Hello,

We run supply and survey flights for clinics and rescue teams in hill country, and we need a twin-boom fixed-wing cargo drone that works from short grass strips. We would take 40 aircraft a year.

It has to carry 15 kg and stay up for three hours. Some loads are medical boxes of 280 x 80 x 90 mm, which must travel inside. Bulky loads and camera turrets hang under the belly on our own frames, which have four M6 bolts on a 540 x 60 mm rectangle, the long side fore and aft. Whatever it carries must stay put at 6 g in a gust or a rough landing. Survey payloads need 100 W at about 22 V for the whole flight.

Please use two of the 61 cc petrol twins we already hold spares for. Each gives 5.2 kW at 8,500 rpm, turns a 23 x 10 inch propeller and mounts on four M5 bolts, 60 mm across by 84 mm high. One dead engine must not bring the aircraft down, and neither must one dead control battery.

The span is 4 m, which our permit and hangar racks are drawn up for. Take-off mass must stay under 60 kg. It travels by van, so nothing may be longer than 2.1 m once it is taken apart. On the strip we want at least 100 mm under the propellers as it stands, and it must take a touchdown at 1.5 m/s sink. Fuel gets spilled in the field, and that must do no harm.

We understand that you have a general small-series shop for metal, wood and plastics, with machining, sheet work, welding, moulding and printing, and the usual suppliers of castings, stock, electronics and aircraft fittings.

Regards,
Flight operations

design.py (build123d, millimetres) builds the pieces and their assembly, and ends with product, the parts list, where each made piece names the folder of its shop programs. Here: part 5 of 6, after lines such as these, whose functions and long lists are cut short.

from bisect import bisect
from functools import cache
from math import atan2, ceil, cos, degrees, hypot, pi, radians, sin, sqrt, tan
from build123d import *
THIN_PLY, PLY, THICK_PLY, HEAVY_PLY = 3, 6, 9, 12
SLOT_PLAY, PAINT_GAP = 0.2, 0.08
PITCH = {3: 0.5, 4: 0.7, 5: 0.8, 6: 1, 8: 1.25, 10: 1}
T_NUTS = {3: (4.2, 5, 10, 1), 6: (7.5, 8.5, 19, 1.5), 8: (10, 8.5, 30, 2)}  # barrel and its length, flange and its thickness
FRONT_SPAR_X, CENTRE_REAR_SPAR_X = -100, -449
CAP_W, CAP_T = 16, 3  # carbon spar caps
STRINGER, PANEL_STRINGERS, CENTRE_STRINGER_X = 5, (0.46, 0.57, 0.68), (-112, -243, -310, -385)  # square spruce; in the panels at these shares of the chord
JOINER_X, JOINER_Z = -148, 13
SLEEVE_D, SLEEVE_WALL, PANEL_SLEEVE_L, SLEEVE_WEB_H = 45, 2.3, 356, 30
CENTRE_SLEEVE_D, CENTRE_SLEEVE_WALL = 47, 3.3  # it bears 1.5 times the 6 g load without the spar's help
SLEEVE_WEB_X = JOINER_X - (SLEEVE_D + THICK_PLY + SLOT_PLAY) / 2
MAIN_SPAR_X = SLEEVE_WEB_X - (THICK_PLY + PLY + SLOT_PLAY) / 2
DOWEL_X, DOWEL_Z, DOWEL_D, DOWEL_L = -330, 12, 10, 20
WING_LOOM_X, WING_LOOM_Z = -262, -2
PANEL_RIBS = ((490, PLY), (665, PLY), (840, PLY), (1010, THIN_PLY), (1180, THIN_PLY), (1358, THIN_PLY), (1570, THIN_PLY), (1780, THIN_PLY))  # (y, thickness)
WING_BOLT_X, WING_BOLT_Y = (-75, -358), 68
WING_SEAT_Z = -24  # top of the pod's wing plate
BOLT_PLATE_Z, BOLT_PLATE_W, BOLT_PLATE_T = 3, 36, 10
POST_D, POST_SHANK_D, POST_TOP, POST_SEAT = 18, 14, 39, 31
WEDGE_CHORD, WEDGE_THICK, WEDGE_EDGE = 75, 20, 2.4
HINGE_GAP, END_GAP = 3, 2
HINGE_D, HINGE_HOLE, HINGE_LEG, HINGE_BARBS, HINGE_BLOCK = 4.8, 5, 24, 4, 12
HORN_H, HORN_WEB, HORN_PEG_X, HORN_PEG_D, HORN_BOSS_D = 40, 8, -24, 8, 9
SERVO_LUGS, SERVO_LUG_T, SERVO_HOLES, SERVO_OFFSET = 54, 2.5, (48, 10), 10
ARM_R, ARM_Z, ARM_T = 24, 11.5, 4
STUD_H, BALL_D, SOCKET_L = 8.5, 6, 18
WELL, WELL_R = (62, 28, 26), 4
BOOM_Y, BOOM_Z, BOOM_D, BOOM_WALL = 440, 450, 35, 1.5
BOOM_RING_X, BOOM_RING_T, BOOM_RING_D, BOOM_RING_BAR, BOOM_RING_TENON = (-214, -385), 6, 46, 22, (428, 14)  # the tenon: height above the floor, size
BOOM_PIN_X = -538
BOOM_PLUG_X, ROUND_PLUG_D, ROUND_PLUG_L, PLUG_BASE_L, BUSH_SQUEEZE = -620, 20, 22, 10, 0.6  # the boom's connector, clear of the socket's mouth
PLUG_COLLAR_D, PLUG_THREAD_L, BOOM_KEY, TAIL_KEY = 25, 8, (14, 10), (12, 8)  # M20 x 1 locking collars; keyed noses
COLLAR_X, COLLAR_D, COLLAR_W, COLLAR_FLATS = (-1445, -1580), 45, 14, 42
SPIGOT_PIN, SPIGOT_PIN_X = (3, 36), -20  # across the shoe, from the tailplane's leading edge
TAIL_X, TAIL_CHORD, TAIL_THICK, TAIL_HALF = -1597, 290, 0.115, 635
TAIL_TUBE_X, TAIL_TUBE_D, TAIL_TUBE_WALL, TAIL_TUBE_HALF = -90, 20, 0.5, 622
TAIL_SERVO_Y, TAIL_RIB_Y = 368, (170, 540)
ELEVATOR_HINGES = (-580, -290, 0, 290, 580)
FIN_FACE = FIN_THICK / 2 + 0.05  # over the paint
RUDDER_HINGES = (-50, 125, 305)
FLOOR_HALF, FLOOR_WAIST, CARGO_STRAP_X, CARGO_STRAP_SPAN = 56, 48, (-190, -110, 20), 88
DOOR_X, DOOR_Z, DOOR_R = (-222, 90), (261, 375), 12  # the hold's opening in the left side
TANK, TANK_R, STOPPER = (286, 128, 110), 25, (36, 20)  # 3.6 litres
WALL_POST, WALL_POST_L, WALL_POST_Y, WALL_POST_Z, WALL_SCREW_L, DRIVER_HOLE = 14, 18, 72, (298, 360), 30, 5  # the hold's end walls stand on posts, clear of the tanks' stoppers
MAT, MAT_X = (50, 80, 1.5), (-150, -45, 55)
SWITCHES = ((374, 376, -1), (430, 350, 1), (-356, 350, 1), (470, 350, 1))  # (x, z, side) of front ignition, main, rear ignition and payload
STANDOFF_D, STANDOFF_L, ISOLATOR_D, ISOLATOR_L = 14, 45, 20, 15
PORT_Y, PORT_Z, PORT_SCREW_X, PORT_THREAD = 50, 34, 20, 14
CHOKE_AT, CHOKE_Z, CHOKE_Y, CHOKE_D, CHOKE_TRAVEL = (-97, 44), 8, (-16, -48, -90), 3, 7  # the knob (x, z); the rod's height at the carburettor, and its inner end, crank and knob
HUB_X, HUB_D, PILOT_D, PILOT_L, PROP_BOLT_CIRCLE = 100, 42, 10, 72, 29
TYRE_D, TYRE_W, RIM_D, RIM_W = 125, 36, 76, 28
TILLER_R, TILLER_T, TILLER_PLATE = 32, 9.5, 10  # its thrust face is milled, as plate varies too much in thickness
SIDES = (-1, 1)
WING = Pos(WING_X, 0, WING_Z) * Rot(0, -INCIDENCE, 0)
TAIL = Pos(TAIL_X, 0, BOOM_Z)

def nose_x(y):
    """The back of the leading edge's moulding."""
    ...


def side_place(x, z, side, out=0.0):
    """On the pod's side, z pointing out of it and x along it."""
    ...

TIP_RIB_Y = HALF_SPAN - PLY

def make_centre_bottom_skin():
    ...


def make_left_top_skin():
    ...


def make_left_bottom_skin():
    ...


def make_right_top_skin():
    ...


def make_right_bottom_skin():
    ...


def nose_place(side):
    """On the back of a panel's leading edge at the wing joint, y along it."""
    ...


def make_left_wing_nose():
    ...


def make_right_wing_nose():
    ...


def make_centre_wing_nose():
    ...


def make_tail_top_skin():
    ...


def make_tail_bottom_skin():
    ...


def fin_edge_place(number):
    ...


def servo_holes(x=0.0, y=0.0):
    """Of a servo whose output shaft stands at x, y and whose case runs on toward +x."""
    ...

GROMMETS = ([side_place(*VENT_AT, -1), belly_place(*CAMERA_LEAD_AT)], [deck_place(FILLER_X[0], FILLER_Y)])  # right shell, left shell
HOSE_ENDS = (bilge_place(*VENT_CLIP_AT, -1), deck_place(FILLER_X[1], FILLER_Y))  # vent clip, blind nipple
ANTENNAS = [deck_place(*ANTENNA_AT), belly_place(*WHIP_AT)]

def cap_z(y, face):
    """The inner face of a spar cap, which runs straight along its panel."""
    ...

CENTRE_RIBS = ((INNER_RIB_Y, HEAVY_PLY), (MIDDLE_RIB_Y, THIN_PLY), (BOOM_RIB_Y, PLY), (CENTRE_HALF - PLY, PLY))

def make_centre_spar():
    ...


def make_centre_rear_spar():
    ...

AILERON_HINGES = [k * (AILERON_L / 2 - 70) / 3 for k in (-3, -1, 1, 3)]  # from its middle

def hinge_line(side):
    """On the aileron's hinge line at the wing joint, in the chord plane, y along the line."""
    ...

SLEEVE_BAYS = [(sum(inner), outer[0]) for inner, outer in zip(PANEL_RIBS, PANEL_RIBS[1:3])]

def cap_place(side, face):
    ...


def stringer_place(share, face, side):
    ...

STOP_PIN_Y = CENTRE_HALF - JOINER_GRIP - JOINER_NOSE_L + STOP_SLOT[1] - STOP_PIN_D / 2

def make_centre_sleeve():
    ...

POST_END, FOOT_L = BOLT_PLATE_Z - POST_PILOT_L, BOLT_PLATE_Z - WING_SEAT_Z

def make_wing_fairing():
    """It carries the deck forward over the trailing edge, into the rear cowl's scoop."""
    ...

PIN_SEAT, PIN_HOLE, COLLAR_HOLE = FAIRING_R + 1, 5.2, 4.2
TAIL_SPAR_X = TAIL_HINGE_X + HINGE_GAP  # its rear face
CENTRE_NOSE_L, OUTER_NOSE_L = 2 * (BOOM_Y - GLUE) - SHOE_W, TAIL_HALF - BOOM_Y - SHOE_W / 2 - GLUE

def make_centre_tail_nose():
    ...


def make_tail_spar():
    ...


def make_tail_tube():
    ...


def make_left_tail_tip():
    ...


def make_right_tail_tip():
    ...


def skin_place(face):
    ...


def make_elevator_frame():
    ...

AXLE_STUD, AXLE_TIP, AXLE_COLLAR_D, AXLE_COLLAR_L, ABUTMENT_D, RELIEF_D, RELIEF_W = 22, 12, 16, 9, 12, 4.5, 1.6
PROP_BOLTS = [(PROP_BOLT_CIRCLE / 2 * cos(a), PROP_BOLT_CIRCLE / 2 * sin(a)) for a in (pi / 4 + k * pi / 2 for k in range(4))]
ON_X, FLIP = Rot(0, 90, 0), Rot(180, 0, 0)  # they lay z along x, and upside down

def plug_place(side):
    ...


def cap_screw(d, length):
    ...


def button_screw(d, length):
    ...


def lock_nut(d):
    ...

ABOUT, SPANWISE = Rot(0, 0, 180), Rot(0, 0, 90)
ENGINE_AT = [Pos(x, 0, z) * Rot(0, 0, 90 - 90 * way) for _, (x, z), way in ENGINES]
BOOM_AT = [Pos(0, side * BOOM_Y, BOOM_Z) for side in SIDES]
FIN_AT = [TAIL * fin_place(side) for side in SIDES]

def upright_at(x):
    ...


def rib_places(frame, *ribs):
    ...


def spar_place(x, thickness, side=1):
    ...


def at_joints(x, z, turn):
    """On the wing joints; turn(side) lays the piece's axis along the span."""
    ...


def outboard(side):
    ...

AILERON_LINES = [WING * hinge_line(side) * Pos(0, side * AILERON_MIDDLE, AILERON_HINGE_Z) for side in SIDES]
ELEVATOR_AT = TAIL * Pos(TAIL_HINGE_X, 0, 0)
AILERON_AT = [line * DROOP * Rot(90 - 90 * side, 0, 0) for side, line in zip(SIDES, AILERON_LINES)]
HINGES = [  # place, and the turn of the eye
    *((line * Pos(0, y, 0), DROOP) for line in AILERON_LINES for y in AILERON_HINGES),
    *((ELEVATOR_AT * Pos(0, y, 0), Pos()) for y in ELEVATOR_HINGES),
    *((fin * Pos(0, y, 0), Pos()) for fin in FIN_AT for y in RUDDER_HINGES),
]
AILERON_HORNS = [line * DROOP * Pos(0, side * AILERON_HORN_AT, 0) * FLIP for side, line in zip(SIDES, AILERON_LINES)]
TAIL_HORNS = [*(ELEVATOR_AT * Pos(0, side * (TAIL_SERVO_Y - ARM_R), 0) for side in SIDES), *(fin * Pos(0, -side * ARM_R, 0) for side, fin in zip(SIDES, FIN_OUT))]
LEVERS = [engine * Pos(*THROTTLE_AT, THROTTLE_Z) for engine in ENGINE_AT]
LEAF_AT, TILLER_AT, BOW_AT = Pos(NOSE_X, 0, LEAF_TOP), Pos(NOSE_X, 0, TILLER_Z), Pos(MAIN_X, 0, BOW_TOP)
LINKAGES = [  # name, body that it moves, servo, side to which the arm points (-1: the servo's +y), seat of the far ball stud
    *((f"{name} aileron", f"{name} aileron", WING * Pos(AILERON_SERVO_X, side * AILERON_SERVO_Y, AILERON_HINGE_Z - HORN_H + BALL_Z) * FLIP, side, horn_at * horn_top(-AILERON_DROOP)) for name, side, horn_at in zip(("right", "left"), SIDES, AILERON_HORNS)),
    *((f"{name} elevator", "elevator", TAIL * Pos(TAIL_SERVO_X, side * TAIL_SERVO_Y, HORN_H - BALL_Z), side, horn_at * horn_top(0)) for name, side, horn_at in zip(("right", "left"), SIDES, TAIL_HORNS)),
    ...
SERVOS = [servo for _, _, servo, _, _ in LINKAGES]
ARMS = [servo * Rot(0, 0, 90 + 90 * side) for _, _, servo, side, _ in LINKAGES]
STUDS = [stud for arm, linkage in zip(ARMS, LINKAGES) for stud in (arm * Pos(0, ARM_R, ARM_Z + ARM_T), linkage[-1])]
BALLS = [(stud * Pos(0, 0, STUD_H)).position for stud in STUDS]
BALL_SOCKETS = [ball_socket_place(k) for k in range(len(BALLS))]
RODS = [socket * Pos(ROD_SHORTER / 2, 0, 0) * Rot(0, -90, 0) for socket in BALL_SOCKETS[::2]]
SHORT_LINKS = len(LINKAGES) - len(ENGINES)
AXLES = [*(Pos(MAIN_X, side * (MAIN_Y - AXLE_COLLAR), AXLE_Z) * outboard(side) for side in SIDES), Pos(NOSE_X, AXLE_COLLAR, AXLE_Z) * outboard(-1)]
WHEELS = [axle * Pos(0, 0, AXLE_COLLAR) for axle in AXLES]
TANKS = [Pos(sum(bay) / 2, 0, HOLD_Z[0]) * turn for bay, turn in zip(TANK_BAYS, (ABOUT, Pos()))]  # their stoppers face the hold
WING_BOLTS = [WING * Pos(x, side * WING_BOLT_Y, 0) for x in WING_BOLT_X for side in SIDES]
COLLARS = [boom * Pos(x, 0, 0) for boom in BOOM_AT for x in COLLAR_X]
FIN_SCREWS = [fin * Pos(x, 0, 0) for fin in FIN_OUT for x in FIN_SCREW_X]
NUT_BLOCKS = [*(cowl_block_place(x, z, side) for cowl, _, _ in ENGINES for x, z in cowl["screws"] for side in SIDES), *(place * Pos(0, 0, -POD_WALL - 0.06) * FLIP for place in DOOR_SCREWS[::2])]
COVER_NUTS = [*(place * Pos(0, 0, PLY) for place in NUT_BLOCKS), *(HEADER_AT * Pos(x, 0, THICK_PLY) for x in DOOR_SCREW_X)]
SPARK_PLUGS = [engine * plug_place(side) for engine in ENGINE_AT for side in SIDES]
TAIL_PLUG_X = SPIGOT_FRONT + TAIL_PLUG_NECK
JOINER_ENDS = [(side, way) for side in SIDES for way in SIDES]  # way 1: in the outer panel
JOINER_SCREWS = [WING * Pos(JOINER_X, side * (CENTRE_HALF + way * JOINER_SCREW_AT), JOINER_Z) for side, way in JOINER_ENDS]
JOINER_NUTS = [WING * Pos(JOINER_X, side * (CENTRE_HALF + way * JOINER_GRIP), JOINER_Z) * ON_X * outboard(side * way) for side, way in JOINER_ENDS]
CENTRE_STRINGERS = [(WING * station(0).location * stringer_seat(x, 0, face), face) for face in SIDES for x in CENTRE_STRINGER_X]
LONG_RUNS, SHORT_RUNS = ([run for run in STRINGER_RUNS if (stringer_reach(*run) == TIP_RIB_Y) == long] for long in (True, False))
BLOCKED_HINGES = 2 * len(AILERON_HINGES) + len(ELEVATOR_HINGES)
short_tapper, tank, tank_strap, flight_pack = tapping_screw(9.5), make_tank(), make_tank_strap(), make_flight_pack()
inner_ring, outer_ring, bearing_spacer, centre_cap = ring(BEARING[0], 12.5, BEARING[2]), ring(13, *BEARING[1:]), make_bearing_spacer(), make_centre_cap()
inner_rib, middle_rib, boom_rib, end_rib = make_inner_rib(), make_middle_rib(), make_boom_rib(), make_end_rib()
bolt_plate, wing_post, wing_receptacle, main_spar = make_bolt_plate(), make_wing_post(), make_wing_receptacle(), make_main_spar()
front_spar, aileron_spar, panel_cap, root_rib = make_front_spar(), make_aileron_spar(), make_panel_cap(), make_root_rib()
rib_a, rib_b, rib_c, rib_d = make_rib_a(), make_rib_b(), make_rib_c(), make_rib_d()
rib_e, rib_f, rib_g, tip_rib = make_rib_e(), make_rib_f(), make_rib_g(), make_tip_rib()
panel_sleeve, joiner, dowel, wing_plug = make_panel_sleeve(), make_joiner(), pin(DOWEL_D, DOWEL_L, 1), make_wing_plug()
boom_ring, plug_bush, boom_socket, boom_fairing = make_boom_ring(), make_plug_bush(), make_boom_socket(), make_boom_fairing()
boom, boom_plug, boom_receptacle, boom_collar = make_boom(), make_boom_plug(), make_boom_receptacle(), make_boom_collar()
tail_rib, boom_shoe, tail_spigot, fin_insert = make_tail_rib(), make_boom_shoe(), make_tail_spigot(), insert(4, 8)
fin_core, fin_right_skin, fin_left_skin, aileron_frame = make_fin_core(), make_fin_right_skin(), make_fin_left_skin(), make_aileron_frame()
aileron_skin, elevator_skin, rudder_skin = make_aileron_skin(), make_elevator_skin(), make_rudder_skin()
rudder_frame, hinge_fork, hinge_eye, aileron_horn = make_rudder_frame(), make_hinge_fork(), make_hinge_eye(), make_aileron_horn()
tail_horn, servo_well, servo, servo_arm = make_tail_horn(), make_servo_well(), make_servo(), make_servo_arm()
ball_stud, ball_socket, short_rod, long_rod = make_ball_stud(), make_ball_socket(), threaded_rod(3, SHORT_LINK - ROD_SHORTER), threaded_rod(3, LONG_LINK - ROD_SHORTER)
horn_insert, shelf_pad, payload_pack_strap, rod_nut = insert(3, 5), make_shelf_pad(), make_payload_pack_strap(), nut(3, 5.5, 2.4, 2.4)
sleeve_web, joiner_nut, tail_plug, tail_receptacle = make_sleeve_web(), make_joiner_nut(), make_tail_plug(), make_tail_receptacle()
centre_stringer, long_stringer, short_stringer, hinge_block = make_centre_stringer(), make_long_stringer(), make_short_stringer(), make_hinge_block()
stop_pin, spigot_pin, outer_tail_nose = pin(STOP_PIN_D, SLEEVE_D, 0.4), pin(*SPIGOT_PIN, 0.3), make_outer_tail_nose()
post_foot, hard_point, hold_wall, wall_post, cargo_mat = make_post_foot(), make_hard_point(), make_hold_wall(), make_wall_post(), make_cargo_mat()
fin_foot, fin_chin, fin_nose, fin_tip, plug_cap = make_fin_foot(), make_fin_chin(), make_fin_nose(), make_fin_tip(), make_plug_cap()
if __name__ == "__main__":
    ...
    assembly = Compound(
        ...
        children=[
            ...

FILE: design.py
            WING * make_centre_bottom_skin(),  # Centre bottom skin-1
            WING * Pos(nose_x(0), 0, 0) * make_centre_wing_nose(),  # Centre wing nose-1
            WING * spar_place(MAIN_SPAR_X, PLY) * make_centre_spar(),  # Centre spar-1
            WING * spar_place(CENTRE_REAR_SPAR_X, PLY) * make_centre_rear_spar(),  # Centre rear spar-1
            *[WING * Pos(MAIN_SPAR_X, 0, cap_z(0, face) + face * CAP_T / 2) * centre_cap for face in SIDES],  # Centre cap
            *[place * centre_stringer for place, _ in CENTRE_STRINGERS],  # Centre stringer
            *[place * inner_rib for place in rib_places(WING, CENTRE_RIBS[0])],  # Inner rib
            *[place * middle_rib for place in rib_places(WING, CENTRE_RIBS[1])],  # Middle rib
            *[place * boom_rib for place in rib_places(WING, CENTRE_RIBS[2])],  # Boom rib
            *[place * end_rib for place in rib_places(WING, CENTRE_RIBS[3])],  # End rib
            *[WING * Pos(x, 0, BOLT_PLATE_Z) * bolt_plate for x in WING_BOLT_X],  # Bolt plate
            *[place * Pos(0, 0, POST_END) * wing_post for place in WING_BOLTS],  # Wing post
            *[place * Pos(0, 0, WING_SEAT_Z) * post_foot for place in WING_BOLTS],  # Post foot
            *[place * Pos(0, 0, POST_SEAT) * cap_screw(8, 65) for place in WING_BOLTS],  # Wing bolt
            WING * Pos(JOINER_X, 0, JOINER_Z) * SPANWISE * make_centre_sleeve(),  # Centre sleeve-1
            *[WING * Pos(JOINER_X, side * STOP_PIN_Y, JOINER_Z - SLEEVE_D / 2) * stop_pin for side in SIDES],  # Stop pin
            *[place * wing_receptacle for place in at_joints(WING_LOOM_X, WING_LOOM_Z, outboard)],  # Wing receptacle
            make_wing_fairing(),  # Wing fairing-1
            # Outer panels
            WING * make_right_top_skin(),  # Right top skin-1
            WING * make_right_bottom_skin(),  # Right bottom skin-1
            WING * make_left_top_skin(),  # Left top skin-1
            WING * make_left_bottom_skin(),  # Left bottom skin-1
            WING * nose_place(-1) * make_right_wing_nose(),  # Right wing nose-1
            WING * nose_place(1) * make_left_wing_nose(),  # Left wing nose-1
            *[WING * spar_place(MAIN_SPAR_X, PLY, side) * main_spar for side in SIDES],  # Main spar
            *[WING * spar_place(FRONT_SPAR_X, THIN_PLY, side) * front_spar for side in SIDES],  # Front spar
            *[WING * hinge_line(side) * spar_place(HINGE_GAP + PLY / 2, PLY, side) * aileron_spar for side in SIDES],  # Aileron spar
            *[WING * cap_place(side, face) * panel_cap for side in SIDES for face in SIDES],  # Panel cap
            *[WING * stringer_place(*run, side) * long_stringer for side in SIDES for run in LONG_RUNS],  # Long stringer
            *[WING * stringer_place(*run, side) * short_stringer for side in SIDES for run in SHORT_RUNS],  # Short stringer
            *[place * root_rib for place in rib_places(WING, PANEL_RIBS[0])],  # Root rib
            *[place * rib_a for place in rib_places(WING, PANEL_RIBS[1])],  # Rib A
            *[place * rib_b for place in rib_places(WING, PANEL_RIBS[2])],  # Rib B
            *[place * rib_c for place in rib_places(WING, PANEL_RIBS[3])],  # Rib C
            *[place * rib_d for place in rib_places(WING, PANEL_RIBS[4])],  # Rib D
            *[place * rib_e for place in rib_places(WING, PANEL_RIBS[5])],  # Rib E
            *[place * rib_f for place in rib_places(WING, PANEL_RIBS[6])],  # Rib F
            *[place * rib_g for place in rib_places(WING, PANEL_RIBS[7])],  # Rib G
            *[place * tip_rib for place in rib_places(WING, (TIP_RIB_Y, PLY))],  # Tip rib
            *[place * panel_sleeve for place in at_joints(JOINER_X, JOINER_Z, lambda side: Rot(0, 0, 90 * side))],  # Panel sleeve
            *[WING * Pos(0, side * sum(bay) / 2, JOINER_Z) * spar_place(SLEEVE_WEB_X, THICK_PLY) * sleeve_web for side in SIDES for bay in SLEEVE_BAYS],  # Sleeve web
            *[place * joiner for place in at_joints(JOINER_X, JOINER_Z, lambda side: SPANWISE)],  # Joiner
            *[place * joiner_nut for place in JOINER_NUTS],  # Joiner nut
            *[place * Pos(0, 0, -(SLEEVE_D if way > 0 else CENTRE_SLEEVE_D) / 2) * FLIP * button_screw(5, 12) for place, (_, way) in zip(JOINER_SCREWS, JOINER_ENDS)],  # Joiner screw
            *[place * Pos(0, 0, -DOWEL_L / 2) * dowel for place in at_joints(DOWEL_X, DOWEL_Z, outboard)],  # Dowel
            *[place * Rot(0, 180, 0) * wing_plug for place in at_joints(WING_LOOM_X, WING_LOOM_Z, outboard)],  # Wing plug
            # Booms
            *[place * upright_at(x) * boom_ring for place in BOOM_AT for x in BOOM_RING_X],  # Boom ring
            *[place * boom_socket for place in BOOM_AT],  # Boom socket
            *[Pos(0, side * BOOM_Y, 0) * boom_fairing for side in SIDES],  # Boom fairing
            *[place * boom for place in BOOM_AT],  # Boom
            *[place * Pos(BOOM_PLUG_X, 0, 0) * ON_X * boom_plug for place in BOOM_AT],  # Boom plug
            *[place * Pos(BOOM_PLUG_X - ROUND_PLUG_L, 0, 0) * ON_X * plug_bush for place in BOOM_AT],  # Plug bush
            *[place * Pos(BOOM_PLUG_X, 0, 0) * Rot(0, -90, 0) * boom_receptacle for place in BOOM_AT],  # Boom receptacle
            *[place * Pos(BOOM_PIN_X, side * PIN_SEAT, 0) * outboard(side) * cap_screw(5, 60) for side, place in zip(SIDES, BOOM_AT)],  # Boom pin
            *[place * Pos(BOOM_PIN_X, -side * PIN_SEAT, 0) * outboard(-side) * lock_nut(5) for side, place in zip(SIDES, BOOM_AT)],  # Boom pin nut
            *[place * ON_X * boom_collar for place in COLLARS],  # Boom collar
            *[place * Pos(0, 0, COLLAR_FLATS / 2) * cap_screw(4, 50) for place in COLLARS],  # Collar bolt
            *[place * Pos(0, 0, -COLLAR_FLATS / 2) * FLIP * lock_nut(4) for place in COLLARS],  # Collar nut
            # Tail
            TAIL * make_tail_top_skin(),  # Tail top skin-1
            TAIL * make_tail_bottom_skin(),  # Tail bottom skin-1
            TAIL * make_centre_tail_nose(),  # Centre tail nose-1
            *[TAIL * Pos(0, side * (TAIL_HALF - OUTER_NOSE_L / 2), 0) * outer_tail_nose for side in SIDES],  # Outer tail nose
            TAIL * Pos(TAIL_TUBE_X, 0, 0) * SPANWISE * make_tail_tube(),  # Tail tube-1
            TAIL * spar_place(TAIL_SPAR_X + PLY / 2, PLY) * make_tail_spar(),  # Tail spar-1
            *[place * tail_rib for place in rib_places(TAIL, *((y, THIN_PLY) for y in (TAIL_RIB_Y[0], TAIL_SERVO_Y - WELL[1] / 2 - THIN_PLY, TAIL_RIB_Y[1])))],  # Tail rib
            *[TAIL * Pos(0, side * BOOM_Y, 0) * boom_shoe for side in SIDES],  # Boom shoe
            *[place * tail_spigot for place in BOOM_AT],  # Tail spigot
            *[place * Pos(TAIL_X + SPIGOT_PIN_X, -SPIGOT_PIN[1] / 2, 0) * outboard(1) * spigot_pin for place in BOOM_AT],  # Spigot pin
            *[place * Pos(TAIL_PLUG_X, 0, 0) * ON_X * tail_plug for place in BOOM_AT],  # Tail plug
            *[place * Pos(TAIL_PLUG_X, 0, 0) * Rot(0, -90, 0) * tail_receptacle for place in BOOM_AT],  # Tail receptacle
            TAIL * make_right_tail_tip(),  # Right tail tip-1
            TAIL * make_left_tail_tip(),  # Left tail tip-1
            *[place * Pos(0, 0, -FIN_FACE) * fin_insert for place in FIN_SCREWS],  # Fin insert
            *[place * Pos(0, 0, FIN_FACE) * button_screw(4, 30) for place in FIN_SCREWS],  # Fin screw
            *[place * fin_core for place in FIN_AT],  # Fin core
            *[place * fin_right_skin for place in FIN_AT],  # Fin right skin
            *[place * fin_left_skin for place in FIN_AT],  # Fin left skin
            *[place * fin_edge_place(0) * fin_foot for place in FIN_AT],  # Fin foot
            *[place * fin_edge_place(1) * fin_chin for place in FIN_AT],  # Fin chin
            *[place * fin_edge_place(2) * fin_nose for place in FIN_AT],  # Fin nose
            *[place * fin_edge_place(3) * fin_tip for place in FIN_AT],  # Fin tip
            # Controls
            *[place * aileron_frame for place in AILERON_AT],  # Aileron frame
            *[place * skin_place(face) * aileron_skin for place in AILERON_AT for face in SIDES],  # Aileron skin
            ELEVATOR_AT * make_elevator_frame(),  # Elevator frame-1
            *[ELEVATOR_AT * skin_place(face) * elevator_skin for face in SIDES],  # Elevator skin
            *[place * rudder_frame for place in FIN_AT],  # Rudder frame
            *[place * skin_place(face) * rudder_skin for place in FIN_AT for face in SIDES],  # Rudder skin
            *[place * Pos(HINGE_GAP + PLY, 0, 0) * ON_X * hinge_block for place, _ in HINGES[:BLOCKED_HINGES]],  # Hinge block
            *[place * hinge_fork for place, _ in HINGES],  # Hinge fork
            *[place * turn * hinge_eye for place, turn in HINGES],  # Hinge eye
            *[place * aileron_horn for place in AILERON_HORNS],  # Aileron horn
            *[place * tail_horn for place in TAIL_HORNS],  # Tail horn
            *[place * horn_insert for place in STUDS[1::2][:6]],  # Horn insert
            *[place * servo_well for place in SERVOS[:4]],  # Servo well
            *[place * servo for place in SERVOS],  # Servo
            *[place * servo_arm for place in ARMS],  # Servo arm

            *[place * Pos(x, y, SERVO_LUG_T) * short_tapper for place in SERVOS for x, y in servo_holes()],  # Servo screw
            *[place * ball_stud for place in STUDS],  # Ball stud
            *[place * ball_socket for place in BALL_SOCKETS],  # Ball socket
            *[place * Pos(SOCKET_L, 0, 0) * ON_X * rod_nut for place in BALL_SOCKETS],  # Rod nut
            *[place * short_rod for place in RODS[:SHORT_LINKS]],  # Short rod
            *[place * long_rod for place in RODS[SHORT_LINKS:]],  # Long rod
        ]
    )

    # ------------------------------------------------------------ Pieces

    AIRFRAME = "#8fa1b1 paint"

    def made(material, finish, *names):
        return {name: {"folder": name.lower().replace(" ", "_").replace("-", "_"), "material": material, "finish": finish} for name in names}

    def standard(size, *names):
        return {name: {"bought": size} for name in names}

    def bought(name, material, finish, grams, *threads, **words):
        return {"bought": name, "material": material, "finish": finish, "grams": grams, **({"threads": list(threads)} if threads else {}), **words}

    def thread(d, place, depth, male=False, pitch=None):
        return {"male": male, "d": d, "pitch": pitch or PITCH[d], "from": list(place.position), "to": list((place * Pos(0, 0, -depth)).position)}

    ENGINE, SERVO = "petrol motor, 61 cc two-stroke twin, 5.2 kW, with carburettor, choke rod and Hall sensor", "digital servo 40 x 20, 7.4 V 5.2 A, 2.9 N m, with metal arm"
    BALL_JOINT, HINGE, ALUMINIUM = "ball joint M3 with 6 mm ball", "pin hinge with 4.8 mm barbed legs", "aluminium 6061-T6"
    PLUG, BOOM_PLUG, TAIL_PLUG = "keyed connector 6-way 8 A", "keyed round connector 12-way 8 A with M20 locking collar", "keyed round connector 6-way 8 A with M20 locking collar"
    RIBS, FIN_EDGES = [f"Rib {letter}" for letter in "ABCDEFG"], ["Fin foot", "Fin chin", "Fin nose", "Fin tip"]
    PLUG_NECK, PLUG_COLLAR = thread(ROUND_PLUG_D, Pos(), PLUG_THREAD_L, True, 1), thread(ROUND_PLUG_D, Pos(0, 0, PLUG_THREAD_L), PLUG_THREAD_L, False, 1)
    pieces = {
        **made("PPSU", AIRFRAME, "Left pod shell", "Right pod shell", "Front cowl", "Rear cowl"),
        **made("plywood", AIRFRAME, "Fin right skin", "Fin left skin", *(f"{part} {face} skin" for part in ("Centre", "Left", "Right") for face in ("top", "bottom"))),
        **made("spruce", AIRFRAME, "Centre wing nose", "Left wing nose", "Right wing nose", *FIN_EDGES),
        **made("plywood", "plywood", "Keel", "Front firewall", "Front frame", "Bay frame", "Wing frame", "Front gear frame", "Rear gear frame", "Rear frame", "Rear firewall", "Tank tray", "Battery tray", "Avionics tray", "Steering tray", "Nose tray", "Wing plate", "Screw block", "Antenna plate", "Engine shelf", "Shelf gusset", "Gear plate"),
        **made("plywood", "plywood", "Hold floor", "Hold wall", "Door header", "Tank hoop", "Nose rail", "Nut block"),
        **made("spruce", "spruce", "Rear batten", "Middle batten", "Front batten", "Centre stringer", "Long stringer", "Short stringer", "Hinge block"),
        **made("beech", "beech", "Gear block", "Wall post"),
        **made("plywood", "plywood", "Centre spar", "Centre rear spar", "Inner rib", "Middle rib", "Boom rib", "End rib", "Main spar", "Front spar", "Sleeve web", "Root rib", *RIBS, "Tail rib"),
        **made("plywood", AIRFRAME, "Tip rib", "Aileron spar", "Fin core", "Tail top skin", "Tail bottom skin", "Aileron skin", "Elevator skin", "Rudder skin"),
        **made("spruce", AIRFRAME, "Tail spar", "Centre tail nose", "Outer tail nose", "Aileron frame", "Elevator frame", "Rudder frame"),
        **made("PA12", AIRFRAME, "Hatch", "Payload door", "Wing fairing", "Boom fairing", "Boom shoe", "Right tail tip", "Left tail tip", "Servo well"),
        **made("PA12", "white plastic", "Aileron horn", "Tail horn"),
        **made(ALUMINIUM, "white paint", "Spinner"),
        **made("aluminium 7075-T6", "aluminium", "Centre sleeve", "Joiner", "Tail spigot", "Steering spindle"),
        **made(ALUMINIUM, "aluminium", "Panel sleeve", "Joiner nut", "Boom ring", "Boom socket", "Bolt plate", "Wing post", "Post foot", "Hard point", "Boom collar", "Standoff", "Propeller washer", "Spinner backplate", "Steering block", "Tiller", "Bearing spacer", "Camera plate", "Nut plate"),
        **made("aluminium 7075-T6", AIRFRAME, "Gear bow"),
        **made("spring steel", "#7b8690 paint", "Nose leaf"),
        **made("structural steel S355", "#7b8690 paint", "Nose fork"),
        **made("alloy steel 42CrMo4", "blackened steel", "Axle"),
        **made("phosphor bronze", "bronze", "Steering bush"),
        **made("PA6", "#a9adb0 plastic", "Wheel hub"),
        **made("FR4", "green", "Power board", "Cut-off board"),
        "Longeron": bought("carbon tube 8 x 6", "carbon fibre", "black plastic", 42),
        "Boom": bought("wrapped carbon tube 35 x 32, 1360 long, chamfered and cross-drilled", "carbon fibre", "#4a535d plastic", 333),
        "Tail tube": bought("wrapped carbon tube 20 x 19", "carbon fibre", "black plastic", 60),
        "Centre cap": bought("carbon strip 16 x 3, 979 long", "carbon fibre", "black plastic", 73),
        "Panel cap": bought("carbon strip 16 x 3, 1503 long", "carbon fibre", "black plastic", 112),
        "Engine": bought(ENGINE, "aluminium", "aluminium", 1230, *(thread(10, plug_place(side), 12) for side in SIDES), *(thread(5, Pos(x * PORT_SCREW_X, side * PORT_Y, PORT_Z), PORT_THREAD) for x in SIDES for side in SIDES)),
        "Crankshaft": bought(ENGINE, "steel", "steel", 300, thread(5, Pos(0, 0, HUB_X + PILOT_L), 14), *(thread(5, Pos(x, y, HUB_X), 16) for x, y in PROP_BOLTS)),
        "Throttle lever": bought(ENGINE, "steel", "steel", 6, thread(3, Pos(0, ARM_R, 0), 3.8)),
        "Choke rod": bought(ENGINE, "steel", "#22262b plastic", 8),
        "Spark plug": bought("spark plug M10 x 1", "steel", "steel", 14, thread(10, Pos(), 9, True)),
        "Plug cap": bought("shielded plug cap with silicone boot", "silicone", "steel", 14),
        "Muffler": bought("muffler for a 30 cc cylinder", "aluminium", "aluminium", 100),
        "Isolator": bought("rubber isolator 20 x 15, M5 male and female", "rubber NBR", "black rubber", 15, thread(5, FLIP, 7.5), thread(5, Pos(0, 0, ISOLATOR_L + 10), 10, True)),
        "Ignition box": bought("twin capacitor-discharge ignition 7.4 V 1 A with speed output", "aluminium", "aluminium", 190),
        "Ignition pack": bought("lithium pack 7.4 V 4 Ah with protection and thermistor, XT30", "lithium cells", "blue plastic", 210),
        "Flight pack": bought("lithium pack 7.4 V 8 Ah with 60 A protection and thermistor, XT60", "lithium cells", "#1c2b3a plastic", 410),
        "Payload pack": bought("lithium pack 21.6 V 18 Ah in a sealed case, with fuse, protection, thermistor and switch input", "aluminium", "aluminium", 1850),
        "Payload socket": bought("keyed panel socket 2-way 15 A", "PA6", "black plastic", 6),
        "Tractor propeller": bought("beech propeller 23 x 10", "beech", "#e3cdb0 paint", 190),
        "Pusher propeller": bought("beech pusher propeller 23 x 10", "beech", "#e3cdb0 paint", 190),
        "Tank": bought("petrol tank 3.6 litres with stopper, two filtered pickups, filler and vent", "HDPE", "white plastic", 250),
        "Tank strap": bought("hook-and-loop strap 20 x 850", "fabric", "black fabric", 20),
        "Flight pack strap": bought("hook-and-loop strap 20 x 400", "fabric", "black fabric", 10),
        "Ignition pack strap": bought("hook-and-loop strap 20 x 500", "fabric", "black fabric", 12),
        "Cargo strap": bought("cam-buckle strap 20 x 600", "fabric", "black fabric", 24),
        "Payload pack strap": bought("hook-and-loop strap 20 x 400", "fabric", "black fabric", 10),
        "Shelf strap": bought("hook-and-loop strap 20 x 200", "fabric", "black fabric", 5),
        "Tyre": bought("tyre 125 x 36", "rubber", "#6d7277 rubber", 230),
        "Servo": bought(SERVO, "aluminium", "#2b2e33 plastic", 55),
        "Servo arm": bought(SERVO, "aluminium", "white plastic", 7, thread(3, Pos(0, ARM_R, ARM_Z + ARM_T), ARM_T)),
        "Ball stud": bought(BALL_JOINT, "steel", "steel", 1.7, thread(3, Pos(), 5, True)),
        "Ball socket": bought(BALL_JOINT, "PA6", "white plastic", 0.6, thread(3, Pos(SOCKET_L, 0, 0) * ON_X, SOCKET_L - 7)),
        "Hinge fork": bought(HINGE, "PA6", "white plastic", 0.5),
        "Hinge eye": bought(HINGE, "PA6", "white plastic", 0.5),
        "Autopilot": bought("autopilot 5 V 1 A with two inertial units and barometer", "ABS", "#22262b plastic", 75),
        "Autopilot pad": bought("self-adhesive damping foam 82 x 50 x 4", "foam", "black foam", 3),
        "Shelf pad": bought("self-adhesive damping foam 72 x 46 x 2", "foam", "black foam", 1),
        "Radio": bought("telemetry radio 5 V 1 A", "aluminium", "aluminium", 30),
        "Receiver": bought("pilot's receiver 5 V 0.1 A", "ABS", "black plastic", 16),
        "Satellite antenna": bought("satellite receiver with compass 5 V 0.1 A", "ABS", "#30353b plastic", 36),
        "Rod antenna": bought("rod antenna 900 MHz with SMA bulkhead", "ABS", "#1e2226 plastic", 26, thread(6, Pos(), 8, True, 0.75)),
        "Whip antenna": bought("stub antenna 2.4 GHz with SMA bulkhead", "ABS", "#1e2226 plastic", 6, thread(6, Pos(), 5, True, 0.75)),
        "Pitot probe": bought("pitot probe with airspeed sensor 5 V", "aluminium", "aluminium", 14),
        "Camera": bought("landing camera 5 V 0.3 A on a foot", "aluminium", "#dfe3e6 paint", 70, thread(4, FLIP, 9)),
        "Wing plug": bought(PLUG, "PA6", "black plastic", 6),
        "Wing receptacle": bought(PLUG, "PA6", "black plastic", 5),
        "Boom plug": bought(BOOM_PLUG, "PA6", "black plastic", 12, PLUG_NECK),
        "Boom receptacle": bought(BOOM_PLUG, "PA6", "black plastic", 16, PLUG_COLLAR),
        "Tail plug": bought(TAIL_PLUG, "PA6", "black plastic", 10, PLUG_NECK),
        "Tail receptacle": bought(TAIL_PLUG, "PA6", "black plastic", 12, PLUG_COLLAR),
        "Plug bush": bought("sponge rubber bush 32.6 x 20 x 10", "foam", "black foam", 1),
        "Cargo mat": bought("self-adhesive anti-slip pad 50 x 80 x 1.5", "rubber NBR", "black rubber", 7),
        "Sill guard": bought("FKM U edging for 1.5 sheet, 76 long", "rubber FKM", "black rubber", 2),
        "Vent clip": bought("clip for a 4 mm hose, with peg", "PA6", "#2f8fd0 plastic", 1),
        "Hatch latch": bought("sprung hatch latch with 3 mm pin", "PA6", "black plastic", 3),
        "Cover washer": bought("rubber washer 3 x 7 x 1.5", "rubber NBR", "white rubber", 0.1),
        "Hose grommet": bought("grommet 4 x 6 for a 1.3 wall", "rubber NBR", "black rubber", 0.2),
        "Lead grommet": bought("split grommet 22 x 26 for a 1 wall", "rubber NBR", "black rubber", 1),
        "Door grommet": bought("closed grommet 20 for a 1.6 wall", "rubber NBR", "black rubber", 2),
        "Blind nipple": bought("blind hose nipple with flange", "aluminium", "aluminium", 0.5),
        "Board spacer": bought("nylon spacer 6 x 3.2 x 5", "PA6", "white plastic", 0.1),
        "Wing tee nut": bought("tee nut M8 with 30 mm flange", "steel", "zinc steel", 12, thread(8, Pos(0, 0, 2), 10.5)),
        "Gear tee nut": bought("tee nut M6", "steel", "zinc steel", 4, thread(6, Pos(0, 0, 1.5), 10)),
        **dict.fromkeys(("Cover tee nut", "Wall tee nut"), bought("tee nut M3", "steel", "zinc steel", 0.8, thread(3, Pos(0, 0, 1), 6))),
        **standard("SWITCH rocker", "Switch"),
        **standard("BEARING 608-2RS", "Bearing inner ring", "Bearing outer ring"),
        **standard("TAPPING 2.9x9.5", "Servo screw"),
        **standard("TAPPING 2.9x13", "Board screw", "Shelf screw"),
        **standard("ISO7380 M3x12", "Cover screw"),
        **standard("ISO7380 M3x16", "Header screw"),
        **standard(f"ISO7380 M3x{WALL_SCREW_L}", "Wall screw"),
        **standard("ISO7380 M4x10", "Camera plate screw", "Camera screw"),
        **standard("ISO7380 M4x30", "Fin screw"),
        **standard("ISO4762 M4x50", "Collar bolt"),
        **standard("ISO7380 M5x12", "Joiner screw"),
        **standard("ISO4762 M5x12", "Leaf screw"),
        **standard("ISO4762 M5x16", "Engine screw", "Isolator screw"),
        **standard("ISO4762 M5x18", "Fork bolt"),
        **standard("ISO4762 M5x20", "Block screw"),
        **standard("ISO4762 M5x25", "Spinner screw", "Muffler screw"),
        **standard("ISO4762 M5x40", "Pusher bolt"),
        **standard("ISO4762 M5x45", "Tractor bolt"),
        **standard("ISO4762 M5x60", "Boom pin"),
        **standard("ISO4762 M6x55", "Gear bolt"),
        **standard("ISO4762 M8x65", "Wing bolt"),
        **standard("ISO4026 M4x8", "Tiller screw"),
        **standard("DIN6799 9", "Spindle clip"),
        **standard("ISO4032 M3", "Rod nut"),
        **standard("ISO4035 M6x0.75", "Antenna nut"),
        **standard("ISO10511 M4", "Collar nut"),
        **standard("ISO7040 M5", "Fork nut", "Boom pin nut"),
        **standard("ISO7040 M6", "Wheel nut"),
        **standard("ISO7040 M8", "Axle nut"),
        **standard("ISO7089 M5", "Firewall washer"),
        **standard("ISO7089 M6", "Gear washer", "Wheel washer"),
        **standard("ISO2338 3x36", "Spigot pin"),
        **standard("ISO2338 4x45", "Stop pin"),
        **standard("ISO2338 10x20", "Dowel"),
        **standard("INSERT M4x8", "Fin insert"),
        **standard("INSERT M3x5", "Horn insert"),
        **standard("ROD M3x55", "Short rod"),
        **standard("ROD M3x100", "Long rod"),
    }

    # ------------------------------------------------------------ Bodies and joints

    def each(piece, first, last=None):
        return [f"{piece}-{n}" for n in range(first, (last or first) + 1)]

    def share(piece, count, n):
        """The n-th lot of count copies."""
        return each(piece, count * (n - 1) + 1, count * n)

    def hinges(piece, surface):
        counts = [len(AILERON_HINGES)] * 2 + [len(ELEVATOR_HINGES)] + [len(RUDDER_HINGES)] * 2
        return each(piece, sum(counts[:surface]) + 1, sum(counts[: surface + 1]))

    def rod_name(n):
        return f"Short rod-{n}" if n <= SHORT_LINKS else f"Long rod-{n - SHORT_LINKS}"

    def way(place, direction):
        return [round(c, 6) for c in (place * Pos(direction)).position - place.position]

    def hinge(name, place, axis, on="airframe", **words):
        return {"name": name, "type": "hinge", "on": on, "moves": name, "at": list(place.position), "axis": way(place, axis), **words}

    FORE, AFT, LEFT, RIGHT, UP, DOWN = (1, 0, 0), (-1, 0, 0), (0, 1, 0), (0, -1, 0), (0, 0, 1), (0, 0, -1)
    PAIR = ((1, -1, "right"), (2, 1, "left"))
    ENDS = ((1, "front"), (2, "rear"))
    WHEEL_NAMES = ("right wheel", "left wheel", "nose wheel")
    SURFACES = [  # name, frame, skins, horns
        *((f"{name} aileron", f"Aileron frame-{n}", share("Aileron skin", 2, n), each("Aileron horn", n)) for n, _, name in PAIR),
        ("elevator", "Elevator frame-1", each("Elevator skin", 1, 2), each("Tail horn", 1, 2)),
        *((f"{name} rudder", f"Rudder frame-{n}", share("Rudder skin", 2, n), each("Tail horn", n + 2)) for n, _, name in PAIR),
    ]
    INSERTS = dict(zip([*each("Aileron horn", 1, 2), *each("Tail horn", 1, 4)], each("Horn insert", 1, 6)))

    bodies = {
        "airframe": ["Keel-1"],
        "front propeller": ["Crankshaft-1", "Spinner backplate-1", "Propeller washer-3", "Tractor propeller-1", "Propeller washer-1", *each("Tractor bolt", 1, 4), "Spinner-1", "Spinner screw-1"],
        "rear propeller": ["Crankshaft-2", "Pusher propeller-1", "Propeller washer-2", *each("Pusher bolt", 1, 4)],
        **{f"{end} throttle": [f"Throttle lever-{n}"] for n, end in ENDS},
        **{f"{end} choke": [f"Choke rod-{n}"] for n, end in ENDS},
        **{name: [surface, *skins, *horns, *map(INSERTS.get, horns), *hinges("Hinge eye", k)] for k, (name, surface, skins, horns) in enumerate(SURFACES)},
        "nose leg": ["Steering spindle-1", "Tiller-1", "Tiller screw-1", "Spindle clip-1", "Nose leaf-1", *each("Leaf screw", 1, 2), "Nose fork-1", *each("Fork bolt", 1, 2), *each("Fork nut", 1, 2), "Axle-3", "Axle nut-3", *share("Bearing inner ring", 2, 3), "Bearing spacer-3", "Wheel washer-3", "Wheel nut-3"],
        **{name: [f"Wheel hub-{n}", f"Tyre-{n}", *share("Bearing outer ring", 2, n)] for n, name in enumerate(WHEEL_NAMES, 1)},
    }
    joints = [
        *(hinge(f"{end} propeller", ENGINE_AT[n - 1], FORE) for n, end in ENDS),
        *(hinge(f"{end} throttle", LEVERS[n - 1], UP, range=[-37.5, 37.5]) for n, end in ENDS),
        *(hinge(f"{end} choke", ENGINE_AT[n - 1] * Pos(CHOKE_AT[0], CHOKE_Y[0], CHOKE_Z), LEFT, type="slide", range=[0, CHOKE_TRAVEL], holds_by="hand") for n, end in ENDS),
        *(hinge(f"{name} aileron", AILERON_LINES[n - 1], LEFT, range=[-15, 20]) for n, _, name in PAIR),
        hinge("elevator", ELEVATOR_AT, LEFT, range=[-20, 20]),
        *(hinge(f"{name} rudder", FIN_AT[n - 1], LEFT, range=[-25, 25]) for n, _, name in PAIR),
        hinge("nose leg", LEAF_AT, UP, range=[-30, 30]),
        *(hinge(name, Pos(place.position), LEFT, on) for name, place, on in zip(WHEEL_NAMES, WHEELS, ("airframe", "airframe", "nose leg"))),
    ]
    loops, drives = [], [{"joint": f"{end} propeller", "by": [f"Engine-{n}", f"Crankshaft-{n}"], "rated": 5.9, "peak": 5.9, "speed": 51000, "brake": False} for n, end in ENDS]
    SERVO_RATED, SERVO_STALL, SERVO_SPEED = 1, 2.9, 500
    for n, (name, moved, servo_at, _, _) in enumerate(LINKAGES, 1):
        near, far = 2 * n - 2, 2 * n - 1
        bodies[moved].append(f"Ball stud-{far + 1}")
        bodies[f"{name} servo"] = [f"Servo arm-{n}", f"Ball stud-{near + 1}"]
        bodies[f"{name} rod"] = [rod_name(n), *share("Rod nut", 2, n), *share("Ball socket", 2, n)]
        joints += [hinge(f"{name} servo", servo_at, UP), {"name": f"{name} rod", "type": "ball", "on": f"{name} servo", "moves": f"{name} rod", "at": list(BALLS[near]), "axis": way(STUDS[near], UP)}]
        loops.append({"type": "ball", "between": [f"{name} rod", moved], "at": list(BALLS[far]), "axis": way(STUDS[far], UP)})
        ratio = (ARM_R if "throttle" in name else TILLER_R if name == "steering" else HORN_H) / ARM_R
        drives.append({"joint": moved, "by": [f"Servo-{n}", f"Servo arm-{n}"], "rated": round(SERVO_RATED * ratio, 1), "peak": round(SERVO_STALL * ratio, 1), "speed": round(SERVO_SPEED / ratio), "brake": False})

    # ------------------------------------------------------------ Joins
    # "glue" is filled epoxy on bare, sanded faces, which are masked from paint and varnish; a tyre is stretched on and bonded with cyanoacrylate;
    #   under pads, mats, radio, receiver and satellite antenna it is foam tape that peels off for a change
    # The shells meet on the battens. Deck and tapered ends are glass-taped from inside, through the hatch and the engine bays;
    #   a bead of filled epoxy closes the wing's trailing edges and the seams behind its leading edges
    # "tie" is a strap; "press" is heat-setting on an insert
    # Every screw, ball stud and isolator in tapped metal is set with medium threadlocker

    def joined(kind, these, those):
        return [[a, b, kind] for a in ([these] if isinstance(these, str) else these) for b in ([those] if isinstance(those, str) else those)]

    def glued(these, those):
        return joined("glue", these, those)

    def panel_stringers(n):
        return list(zip([*share("Long stringer", len(LONG_RUNS), n), *share("Short stringer", len(SHORT_RUNS), n)], [*LONG_RUNS, *SHORT_RUNS]))

    FRAMES = ["Front firewall-1", "Front frame-1", "Bay frame-1", "Wing frame-1", "Rear frame-1", "Rear firewall-1"]
    SHELLS = ["Right pod shell-1", "Left pod shell-1"]
    CENTRE_RIB_COPIES = [copy for piece in ("Inner rib", "Middle rib", "Boom rib", "End rib") for copy in each(piece, 1, 2)]
    GEAR_FRAMES, HOLD_FRAMES = ["Front gear frame-1", "Rear gear frame-1"], ["Bay frame-1", "Rear frame-1"]
    BATTENS, NOSE_RAILS = ["Rear batten-1", "Middle batten-1", "Front batten-1"], each("Nose rail", 1, 2)
    SHELL_BLOCKS = [[(n, place) for n, place in enumerate(NUT_BLOCKS, 1) if place.position.Y * side > 0] for side in SIDES]
    HEADER_NUTS = each("Cover tee nut", len(NUT_BLOCKS) + 1, len(COVER_NUTS))
    HOSE_HOLDERS = ["Vent clip-1", "Blind nipple-1"]
    CENTRE_SKINS, TAIL_NOSES = ["Centre bottom skin-1", "Centre top skin-1"], ["Centre tail nose-1", *each("Outer tail nose", 1, 2)]
    SHELL_GROMMETS = [list(zip(each("Hose grommet", first, first + len(places) - 1), places)) for first, places in zip((1, len(GROMMETS[0]) + 1), GROMMETS)]
    SHELL_SWITCHES = [[f"Switch-{n}" for n, at in enumerate(SWITCHES, 1) if at[2] == side] for side in SIDES]
    TAIL_SKINS = ["Tail top skin-1", "Tail bottom skin-1"]
    joins = [
        *glued("Keel-1", [*FRAMES[:5], *GEAR_FRAMES, *BATTENS, "Gear plate-1", "Gear block-1", *each("Hard point", 1, 4)]),
        *(join for n, frame in enumerate(HOLD_FRAMES, 1) for join in glued(frame, [*share("Wall post", 4, n), *share("Wall tee nut", 4, n)])),
        *glued("Hold floor-1", each("Cargo mat", 1, len(MAT_X))),
        *([f"Spark plug-{n}", f"Plug cap-{n}", "press"] for n in range(1, len(SPARK_PLUGS) + 1)),
        *glued([*FRAMES[:3], *FRAMES[4:], *GEAR_FRAMES], [*each("Longeron", 1, 4), *SHELLS]),
        *glued("Wing frame-1", ["Longeron-1", "Longeron-2", "Longeron-4", *SHELLS]),  # the third longeron passes its open side, in the door header
        *glued(BATTENS, SHELLS),
        *glued(GEAR_FRAMES, "Gear block-1"),
        *glued("Hold floor-1", [*FRAMES[2:5], *GEAR_FRAMES, "Gear block-1", "Nut plate-1"]),
        *glued("Nut plate-1", each("Gear tee nut", 1, 4)),
        *joined("tie", each("Cargo strap", 1, len(CARGO_STRAP_X)), "Hold floor-1"),
        *glued("Door header-1", [SHELLS[1], "Longeron-3", "Wing plate-1", GEAR_FRAMES[0], FRAMES[2], *HEADER_NUTS]),
        *glued(SHELLS[0], "Antenna plate-1"),
        *glued(["Steering tray-1", *NOSE_RAILS], FRAMES[:2]),
        *glued(["Tank tray-1", "Battery tray-1"], FRAMES[1:3]),
        *glued("Avionics tray-1", FRAMES[2:4]),
        *glued("Wing plate-1", [*FRAMES[3:5], *GEAR_FRAMES, *SHELLS, *each("Wing tee nut", 1, 4)]),
        *glued("Tank tray-2", FRAMES[4:]),
        *glued("Battery tray-1", ["Radio-1", "Receiver-1"]),
        *glued("Autopilot pad-1", ["Avionics tray-1", "Autopilot-1"]),
        *joined("tie", "Ignition pack strap-1", ["Battery tray-1", *each("Ignition pack", 1, 2)]),
        *glued(each("Shelf pad", 3, 4), ["Nose tray-1", "Payload pack-1"]),
        *joined("tie", each("Payload pack strap", 1, 2), ["Nose tray-1", "Payload pack-1"]),
        *glued("Bay frame-1", "Payload socket-1"),
        *([f"Nut block-{n}", f"Cover tee nut-{n}", "glue"] for n in range(1, len(NUT_BLOCKS) + 1)),
        *glued("Hatch-1", "Hatch latch-1"),
        *joined("snap", "Door grommet-1", "Payload door-1"),
        *joined("rests", "Hatch-1", "Centre top skin-1"),
        *glued(["Centre spar-1", "Centre rear spar-1", "Centre sleeve-1", "Centre wing nose-1", *CENTRE_SKINS], CENTRE_RIB_COPIES),
        *glued("Centre spar-1", each("Centre cap", 1, 2)),
        *glued("Centre sleeve-1", each("Stop pin", 1, 2)),
        *(join for n, skin in enumerate(CENTRE_SKINS, 1) for join in glued(skin, [f"Centre cap-{n}", "Centre wing nose-1", "Centre rear spar-1", *share("Centre stringer", len(CENTRE_STRINGER_X), n)])),
        *glued(*CENTRE_SKINS),
        *glued("Centre top skin-1", ["Wing fairing-1", "Satellite antenna-1", *each("Boom fairing", 1, 2)]),
        *glued("Pitot probe-1", ["Rib E-2", "Left wing nose-1"]),
        *([copy, horn_copy, "press"] for horn_copy, copy in INSERTS.items()),
        *glued(["Tail tube-1", "Tail spar-1", *TAIL_SKINS], [*each("Tail rib", 1, 6), *each("Boom shoe", 1, 2), "Right tail tip-1", "Left tail tip-1"]),
        *glued(TAIL_SKINS, ["Tail spar-1", *TAIL_NOSES]),
    ]
    for n, side, name in PAIR:
        ribs, skins = [f"{piece}-{n}" for piece in ("Root rib", *RIBS)], [f"{name.title()} {face} skin-1" for face in ("top", "bottom")]
        joins += [
            *glued(SHELLS[n - 1], [*(f"Nut block-{k}" for k, _ in SHELL_BLOCKS[n - 1]), HOSE_HOLDERS[n - 1], f"Sill guard-{n}", f"Sill guard-{n + 2}"]),
            *joined("tie", f"Flight pack strap-{n}", ["Battery tray-1", f"Flight pack-{n}"]),
            *joined("snap", [*SHELL_SWITCHES[n - 1], *(copy for copy, _ in SHELL_GROMMETS[n - 1])], SHELLS[n - 1]),
            *glued(f"Bolt plate-{n}", [*each("Inner rib", 1, 2), *share("Wing post", 2, n), *share("Post foot", 2, n)]),
            *glued(share("Boom ring", 2, n), [f"Boom rib-{n}", f"End rib-{n}", f"Boom socket-{n}"]),
            *glued(f"Boom socket-{n}", f"Boom fairing-{n}"),
            *glued(f"Plug bush-{n}", f"Boom plug-{n}"),
            *joined("press", f"Plug bush-{n}", f"Boom-{n}"),
            *glued(f"Joiner-{n}", share("Joiner nut", 2, n)),
            *glued(f"End rib-{n}", f"Wing receptacle-{n}"),
            *glued([f"Main spar-{n}", f"Front spar-{n}", *skins], ribs),
            *glued(f"Main spar-{n}", [*share("Panel cap", 2, n), *share("Sleeve web", 2, n), f"Tip rib-{n}"]),
            *glued(f"Aileron spar-{n}", [*ribs[1:], f"Tip rib-{n}"]),
            *glued(skins, [f"Front spar-{n}", f"Aileron spar-{n}", f"Tip rib-{n}"]),
            *glued(*skins),
            *glued(f"{name.title()} wing nose-1", [*ribs, *skins]),
            *([cap, skin, "glue"] for cap, skin in zip(share("Panel cap", 2, n), skins[::-1])),
            *([copy, skins[face < 0], "glue"] for copy, (_, face) in panel_stringers(n)),
            *glued(f"Panel sleeve-{n}", [*ribs[:3], *share("Sleeve web", 2, n)]),
            *glued(f"Root rib-{n}", [f"Dowel-{n}", f"Wing plug-{n}"]),
            *glued(f"Servo well-{n}", f"Rib E-{n}"),
            *glued(f"Servo well-{n + 2}", f"Tail rib-{3 * n - 1}"),
            *glued(f"Tail spigot-{n}", [f"Boom shoe-{n}", f"Spigot pin-{n}", f"Tail plug-{n}"]),
            *glued([f"{piece}-{n}" for piece in ("Fin core", *FIN_EDGES)], [f"Fin right skin-{n}", f"Fin left skin-{n}"]),
            *glued(f"Fin core-{n}", [f"Fin foot-{n}", f"Fin tip-{n}"]),
            *([f"{a}-{n}", f"{b}-{n}", "glue"] for a, b in zip(FIN_EDGES, FIN_EDGES[1:])),
            *joined("press", share("Fin insert", 2, n), f"{name.title()} tail tip-1"),
            *joined("press", f"Steering bush-{n}", "Steering block-1"),
        ]
    for n, end in ENDS:
        joins += [
            *glued(share("Shelf gusset", 2, n), f"{end.title()} firewall-1"),
            *([gusset_copy, block, "glue"] for gusset_copy, block in zip(share("Shelf gusset", 2, n), share("Screw block", 2, n))),
            *joined("snap", share("Lead grommet", 2, n), f"{end.title()} cowl-1"),
            *joined("tie", share("Tank strap", 2, n), [f"Tank-{n}", f"Tank tray-{n}"]),
            *glued(share("Tank hoop", 2, n), f"Tank tray-{n}"),
            *glued(f"Shelf pad-{n}", [f"Engine shelf-{n}", f"Ignition box-{n}"]),
            *joined("tie", f"Shelf strap-{n}", f"Ignition box-{n}"),
        ]
    for k, ((_, surface, skins, horns), spar) in enumerate(zip(SURFACES, ("Aileron spar-1", "Aileron spar-2", "Tail spar-1", "Fin core-1", "Fin core-2"))):
        joins += [*glued(surface, [*skins, *horns, *hinges("Hinge eye", k)]), *glued(spar, hinges("Hinge fork", k))]
        if not spar.startswith("Fin"):
            joins += [join for block, fork in zip(hinges("Hinge block", k), hinges("Hinge fork", k)) for join in glued(block, [spar, fork])]
    for n in (1, 2, 3):
        joins += [*joined("press", share("Bearing outer ring", 2, n), f"Wheel hub-{n}"), *glued(f"Tyre-{n}", f"Wheel hub-{n}")]

    # ------------------------------------------------------------ Order of assembly
    # Leads and hoses are laid before shells and skins close them in. With its end wall, straps and hoses off, a tank slides into the hold and leaves by the door.
    # A boom's connector is locked by hand behind the socket's mouth, on the wing's pigtail; the boom then slides over it while its lead is drawn from the rear.
    #   That lead is coiled, so its far end comes out of the boom and is locked onto the spigot before the tail goes on.
    # A cowl goes on with the plug caps off: they are passed out through its holes and pushed on, and the split grommets follow.
    # Flight and ignition packs are charged and changed through the hatch; the power board comes out with the wing lifted too, for its rear screws.
    # Ignition boxes, throttle servos and cut-off boards are reached with a cowl and its shelf off; so is the payload's pack, which is charged through its socket.

    def put(copies, direction=None, travel=0, frame=Pos()):
        return {"put": [copies] if isinstance(copies, str) else copies, **({"from": way(frame, direction), "travel": travel} if direction else {})}

    def group(name, *steps):
        return {"group": name, "steps": list(steps)}

    def wound(*straps):
        return [{"put": [copy], "in_place": "wound"} for copy in straps]

    def control_steps(n):
        """A servo, its screws and its rod."""
        name, servo_at, near, far = LINKAGES[n - 1][0], SERVOS[n - 1], 2 * n - 1, 2 * n
        return [
            put([f"Servo-{n}", f"Servo arm-{n}"], UP, 40, servo_at),
            put(share("Servo screw", 4, n), UP, 15, servo_at),
            group(f"{name} rod", put(rod_name(n)), *(put(copies, AFT, 14, BALL_SOCKETS[k - 1]) for k in (near, far) for copies in (f"Rod nut-{k}", [f"Ball socket-{k}", f"Ball stud-{k}"]))),
            put(f"@{name} rod", UP, 15, servo_at),
        ]

    def surface_steps(k, frame, horn_at):
        name, surface, skins, horns = SURFACES[k]
        place = [*AILERON_AT, ELEVATOR_AT, *FIN_AT][k]
        seat = STUDS[2 * list(INSERTS).index(horns[0]) + 1]
        pins = [put(list(pair), FORE, HINGE_LEG + 4, place) for pair in zip(hinges("Hinge eye", k), hinges("Hinge fork", k))]
        return [group(name, put(surface), *(put(skin, (0, 0, face), 10, place) for skin, face in zip(skins, SIDES)), put(horns, UP, WEDGE_THICK, horn_at), put([INSERTS[copy] for copy in horns], UP, 8, seat), *pins), put(f"@{name}", AFT, WEDGE_CHORD + 10, frame)]

    def nose_tray_steps():
        return [
            group("nose tray", put("Nose tray-1"), put(each("Shelf pad", 3, 4), UP, 10), put("Payload pack-1", UP, 10), *wound(*each("Payload pack strap", 1, 2))),
            {"put": ["@nose tray"], "path": [[0, 0, 40], [-12, 0, 0], [0, 0, 130]]},
            put(each("Shelf screw", 5, 8), UP, 16),
        ]

    def engine_steps(n, end):
        frame, firewall_bolts = ENGINE_AT[n - 1], share("Firewall washer", 4, n)
        return [
            group(f"{end} engine", put([f"Engine-{n}", f"Crankshaft-{n}", f"Throttle lever-{n}", f"Choke rod-{n}"]), put(share("Standoff", 4, n), AFT, 60, frame), put(share("Engine screw", 4, n), FORE, 20, frame), put(share("Isolator", 4, n), AFT, 15, frame),
                  *(step for k, side in zip((2 * n - 1, 2 * n), SIDES) for step in (put(f"Muffler-{k}", UP, 30), put(share("Muffler screw", 2, k), UP, 35), put(f"Spark plug-{k}", (0, side, 0), 15, frame)))),
            put(f"@{end} engine", UP, 140),
            put(firewall_bolts, AFT, 10, frame),
            put(share("Isolator screw", 4, n), AFT, 20, frame),
            put(each("Board spacer", 3 + 2 * n, 4 + 2 * n), AFT, 10, frame),
            put(f"Cut-off board-{n}", AFT, 10, frame),
            put(each("Board screw", 3 + 2 * n, 4 + 2 * n), AFT, 16, frame),
            put(share("Shelf gusset", 2, n), AFT, 10, frame),
            put(share("Screw block", 2, n), UP, 15),
            *(nose_tray_steps() if end == "front" else []),
            group(f"{end} shelf", put(f"Engine shelf-{n}"), put(f"Shelf pad-{n}", UP, 10), put(f"Ignition box-{n}", UP, 10), *wound(f"Shelf strap-{n}")),
            {"put": [f"@{end} shelf"], "path": [way(frame, (-THICK_PLY - 1, 0, 0)), [0, 0, 110]]},
            put(share("Shelf screw", 2, n), UP, 16),
            *control_steps(SHORT_LINKS + n),
        ]

    def wheel_steps(n, name):
        frame = AXLES[n - 1]
        rings = [[f"Bearing inner ring-{k}", f"Bearing outer ring-{k}"] for k in (2 * n - 1, 2 * n)]
        return [
            group(name, put(f"Wheel hub-{n}"), put(rings[0], DOWN, 12, frame), put(f"Bearing spacer-{n}", UP, 22, frame), put(rings[1], UP, 12, frame), put(f"Tyre-{n}", UP, TYRE_W, frame)),
            put(f"Axle-{n}", UP, AXLE_STUD + 2, frame),
            put(f"Axle nut-{n}", DOWN, AXLE_STUD, frame),
            put(f"@{name}", UP, 50, frame),
            put(f"Wheel washer-{n}", UP, 15, frame),
            put(f"Wheel nut-{n}", UP, 15, frame),
        ]

    def shell_steps(n, side, name):
        blocks = [put(f"{piece}-{k}", UP, 10, place) for k, place in SHELL_BLOCKS[n - 1] for piece in ("Nut block", "Cover tee nut")]
        fittings = [put(copy, UP, 6, place) for copy, place in (*SHELL_GROMMETS[n - 1], (HOSE_HOLDERS[n - 1], HOSE_ENDS[n - 1]))]
        switches = [put(copy, UP, 20, side_place(*SWITCHES[int(copy[-1]) - 1])) for copy in SHELL_SWITCHES[n - 1]]
        antenna = [put("Antenna plate-1", DOWN, 10, ANTENNAS[0]), put("Rod antenna-1", UP, 10, ANTENNAS[0]), put("Antenna nut-1", DOWN, 10, ANTENNAS[0])]
        guards = put([f"Sill guard-{n}", f"Sill guard-{n + 2}"], UP, 10)
        return [group(f"{name} shell", put(SHELLS[n - 1]), *blocks, *fittings, *switches, guards, *(antenna if side < 0 else [])), put(f"@{name} shell", (0, side, 0), 130)]

    def tank_steps(n):
        """In by the door, and along the floor, over the gear's nuts, into its bay."""
        stopper_way = way(TANKS[n - 1], FORE)[0]
        slide = (sum(DOOR_X) - stopper_way * STOPPER[1]) / 2 - TANKS[n - 1].position.X
        return [{"put": [f"Tank-{n}"], "path": [[0, 0, T_NUTS[6][3] + SLOT_PLAY], [slide, 0, 0], [0, 180, 0]]}, *wound(*share("Tank strap", 2, n))]
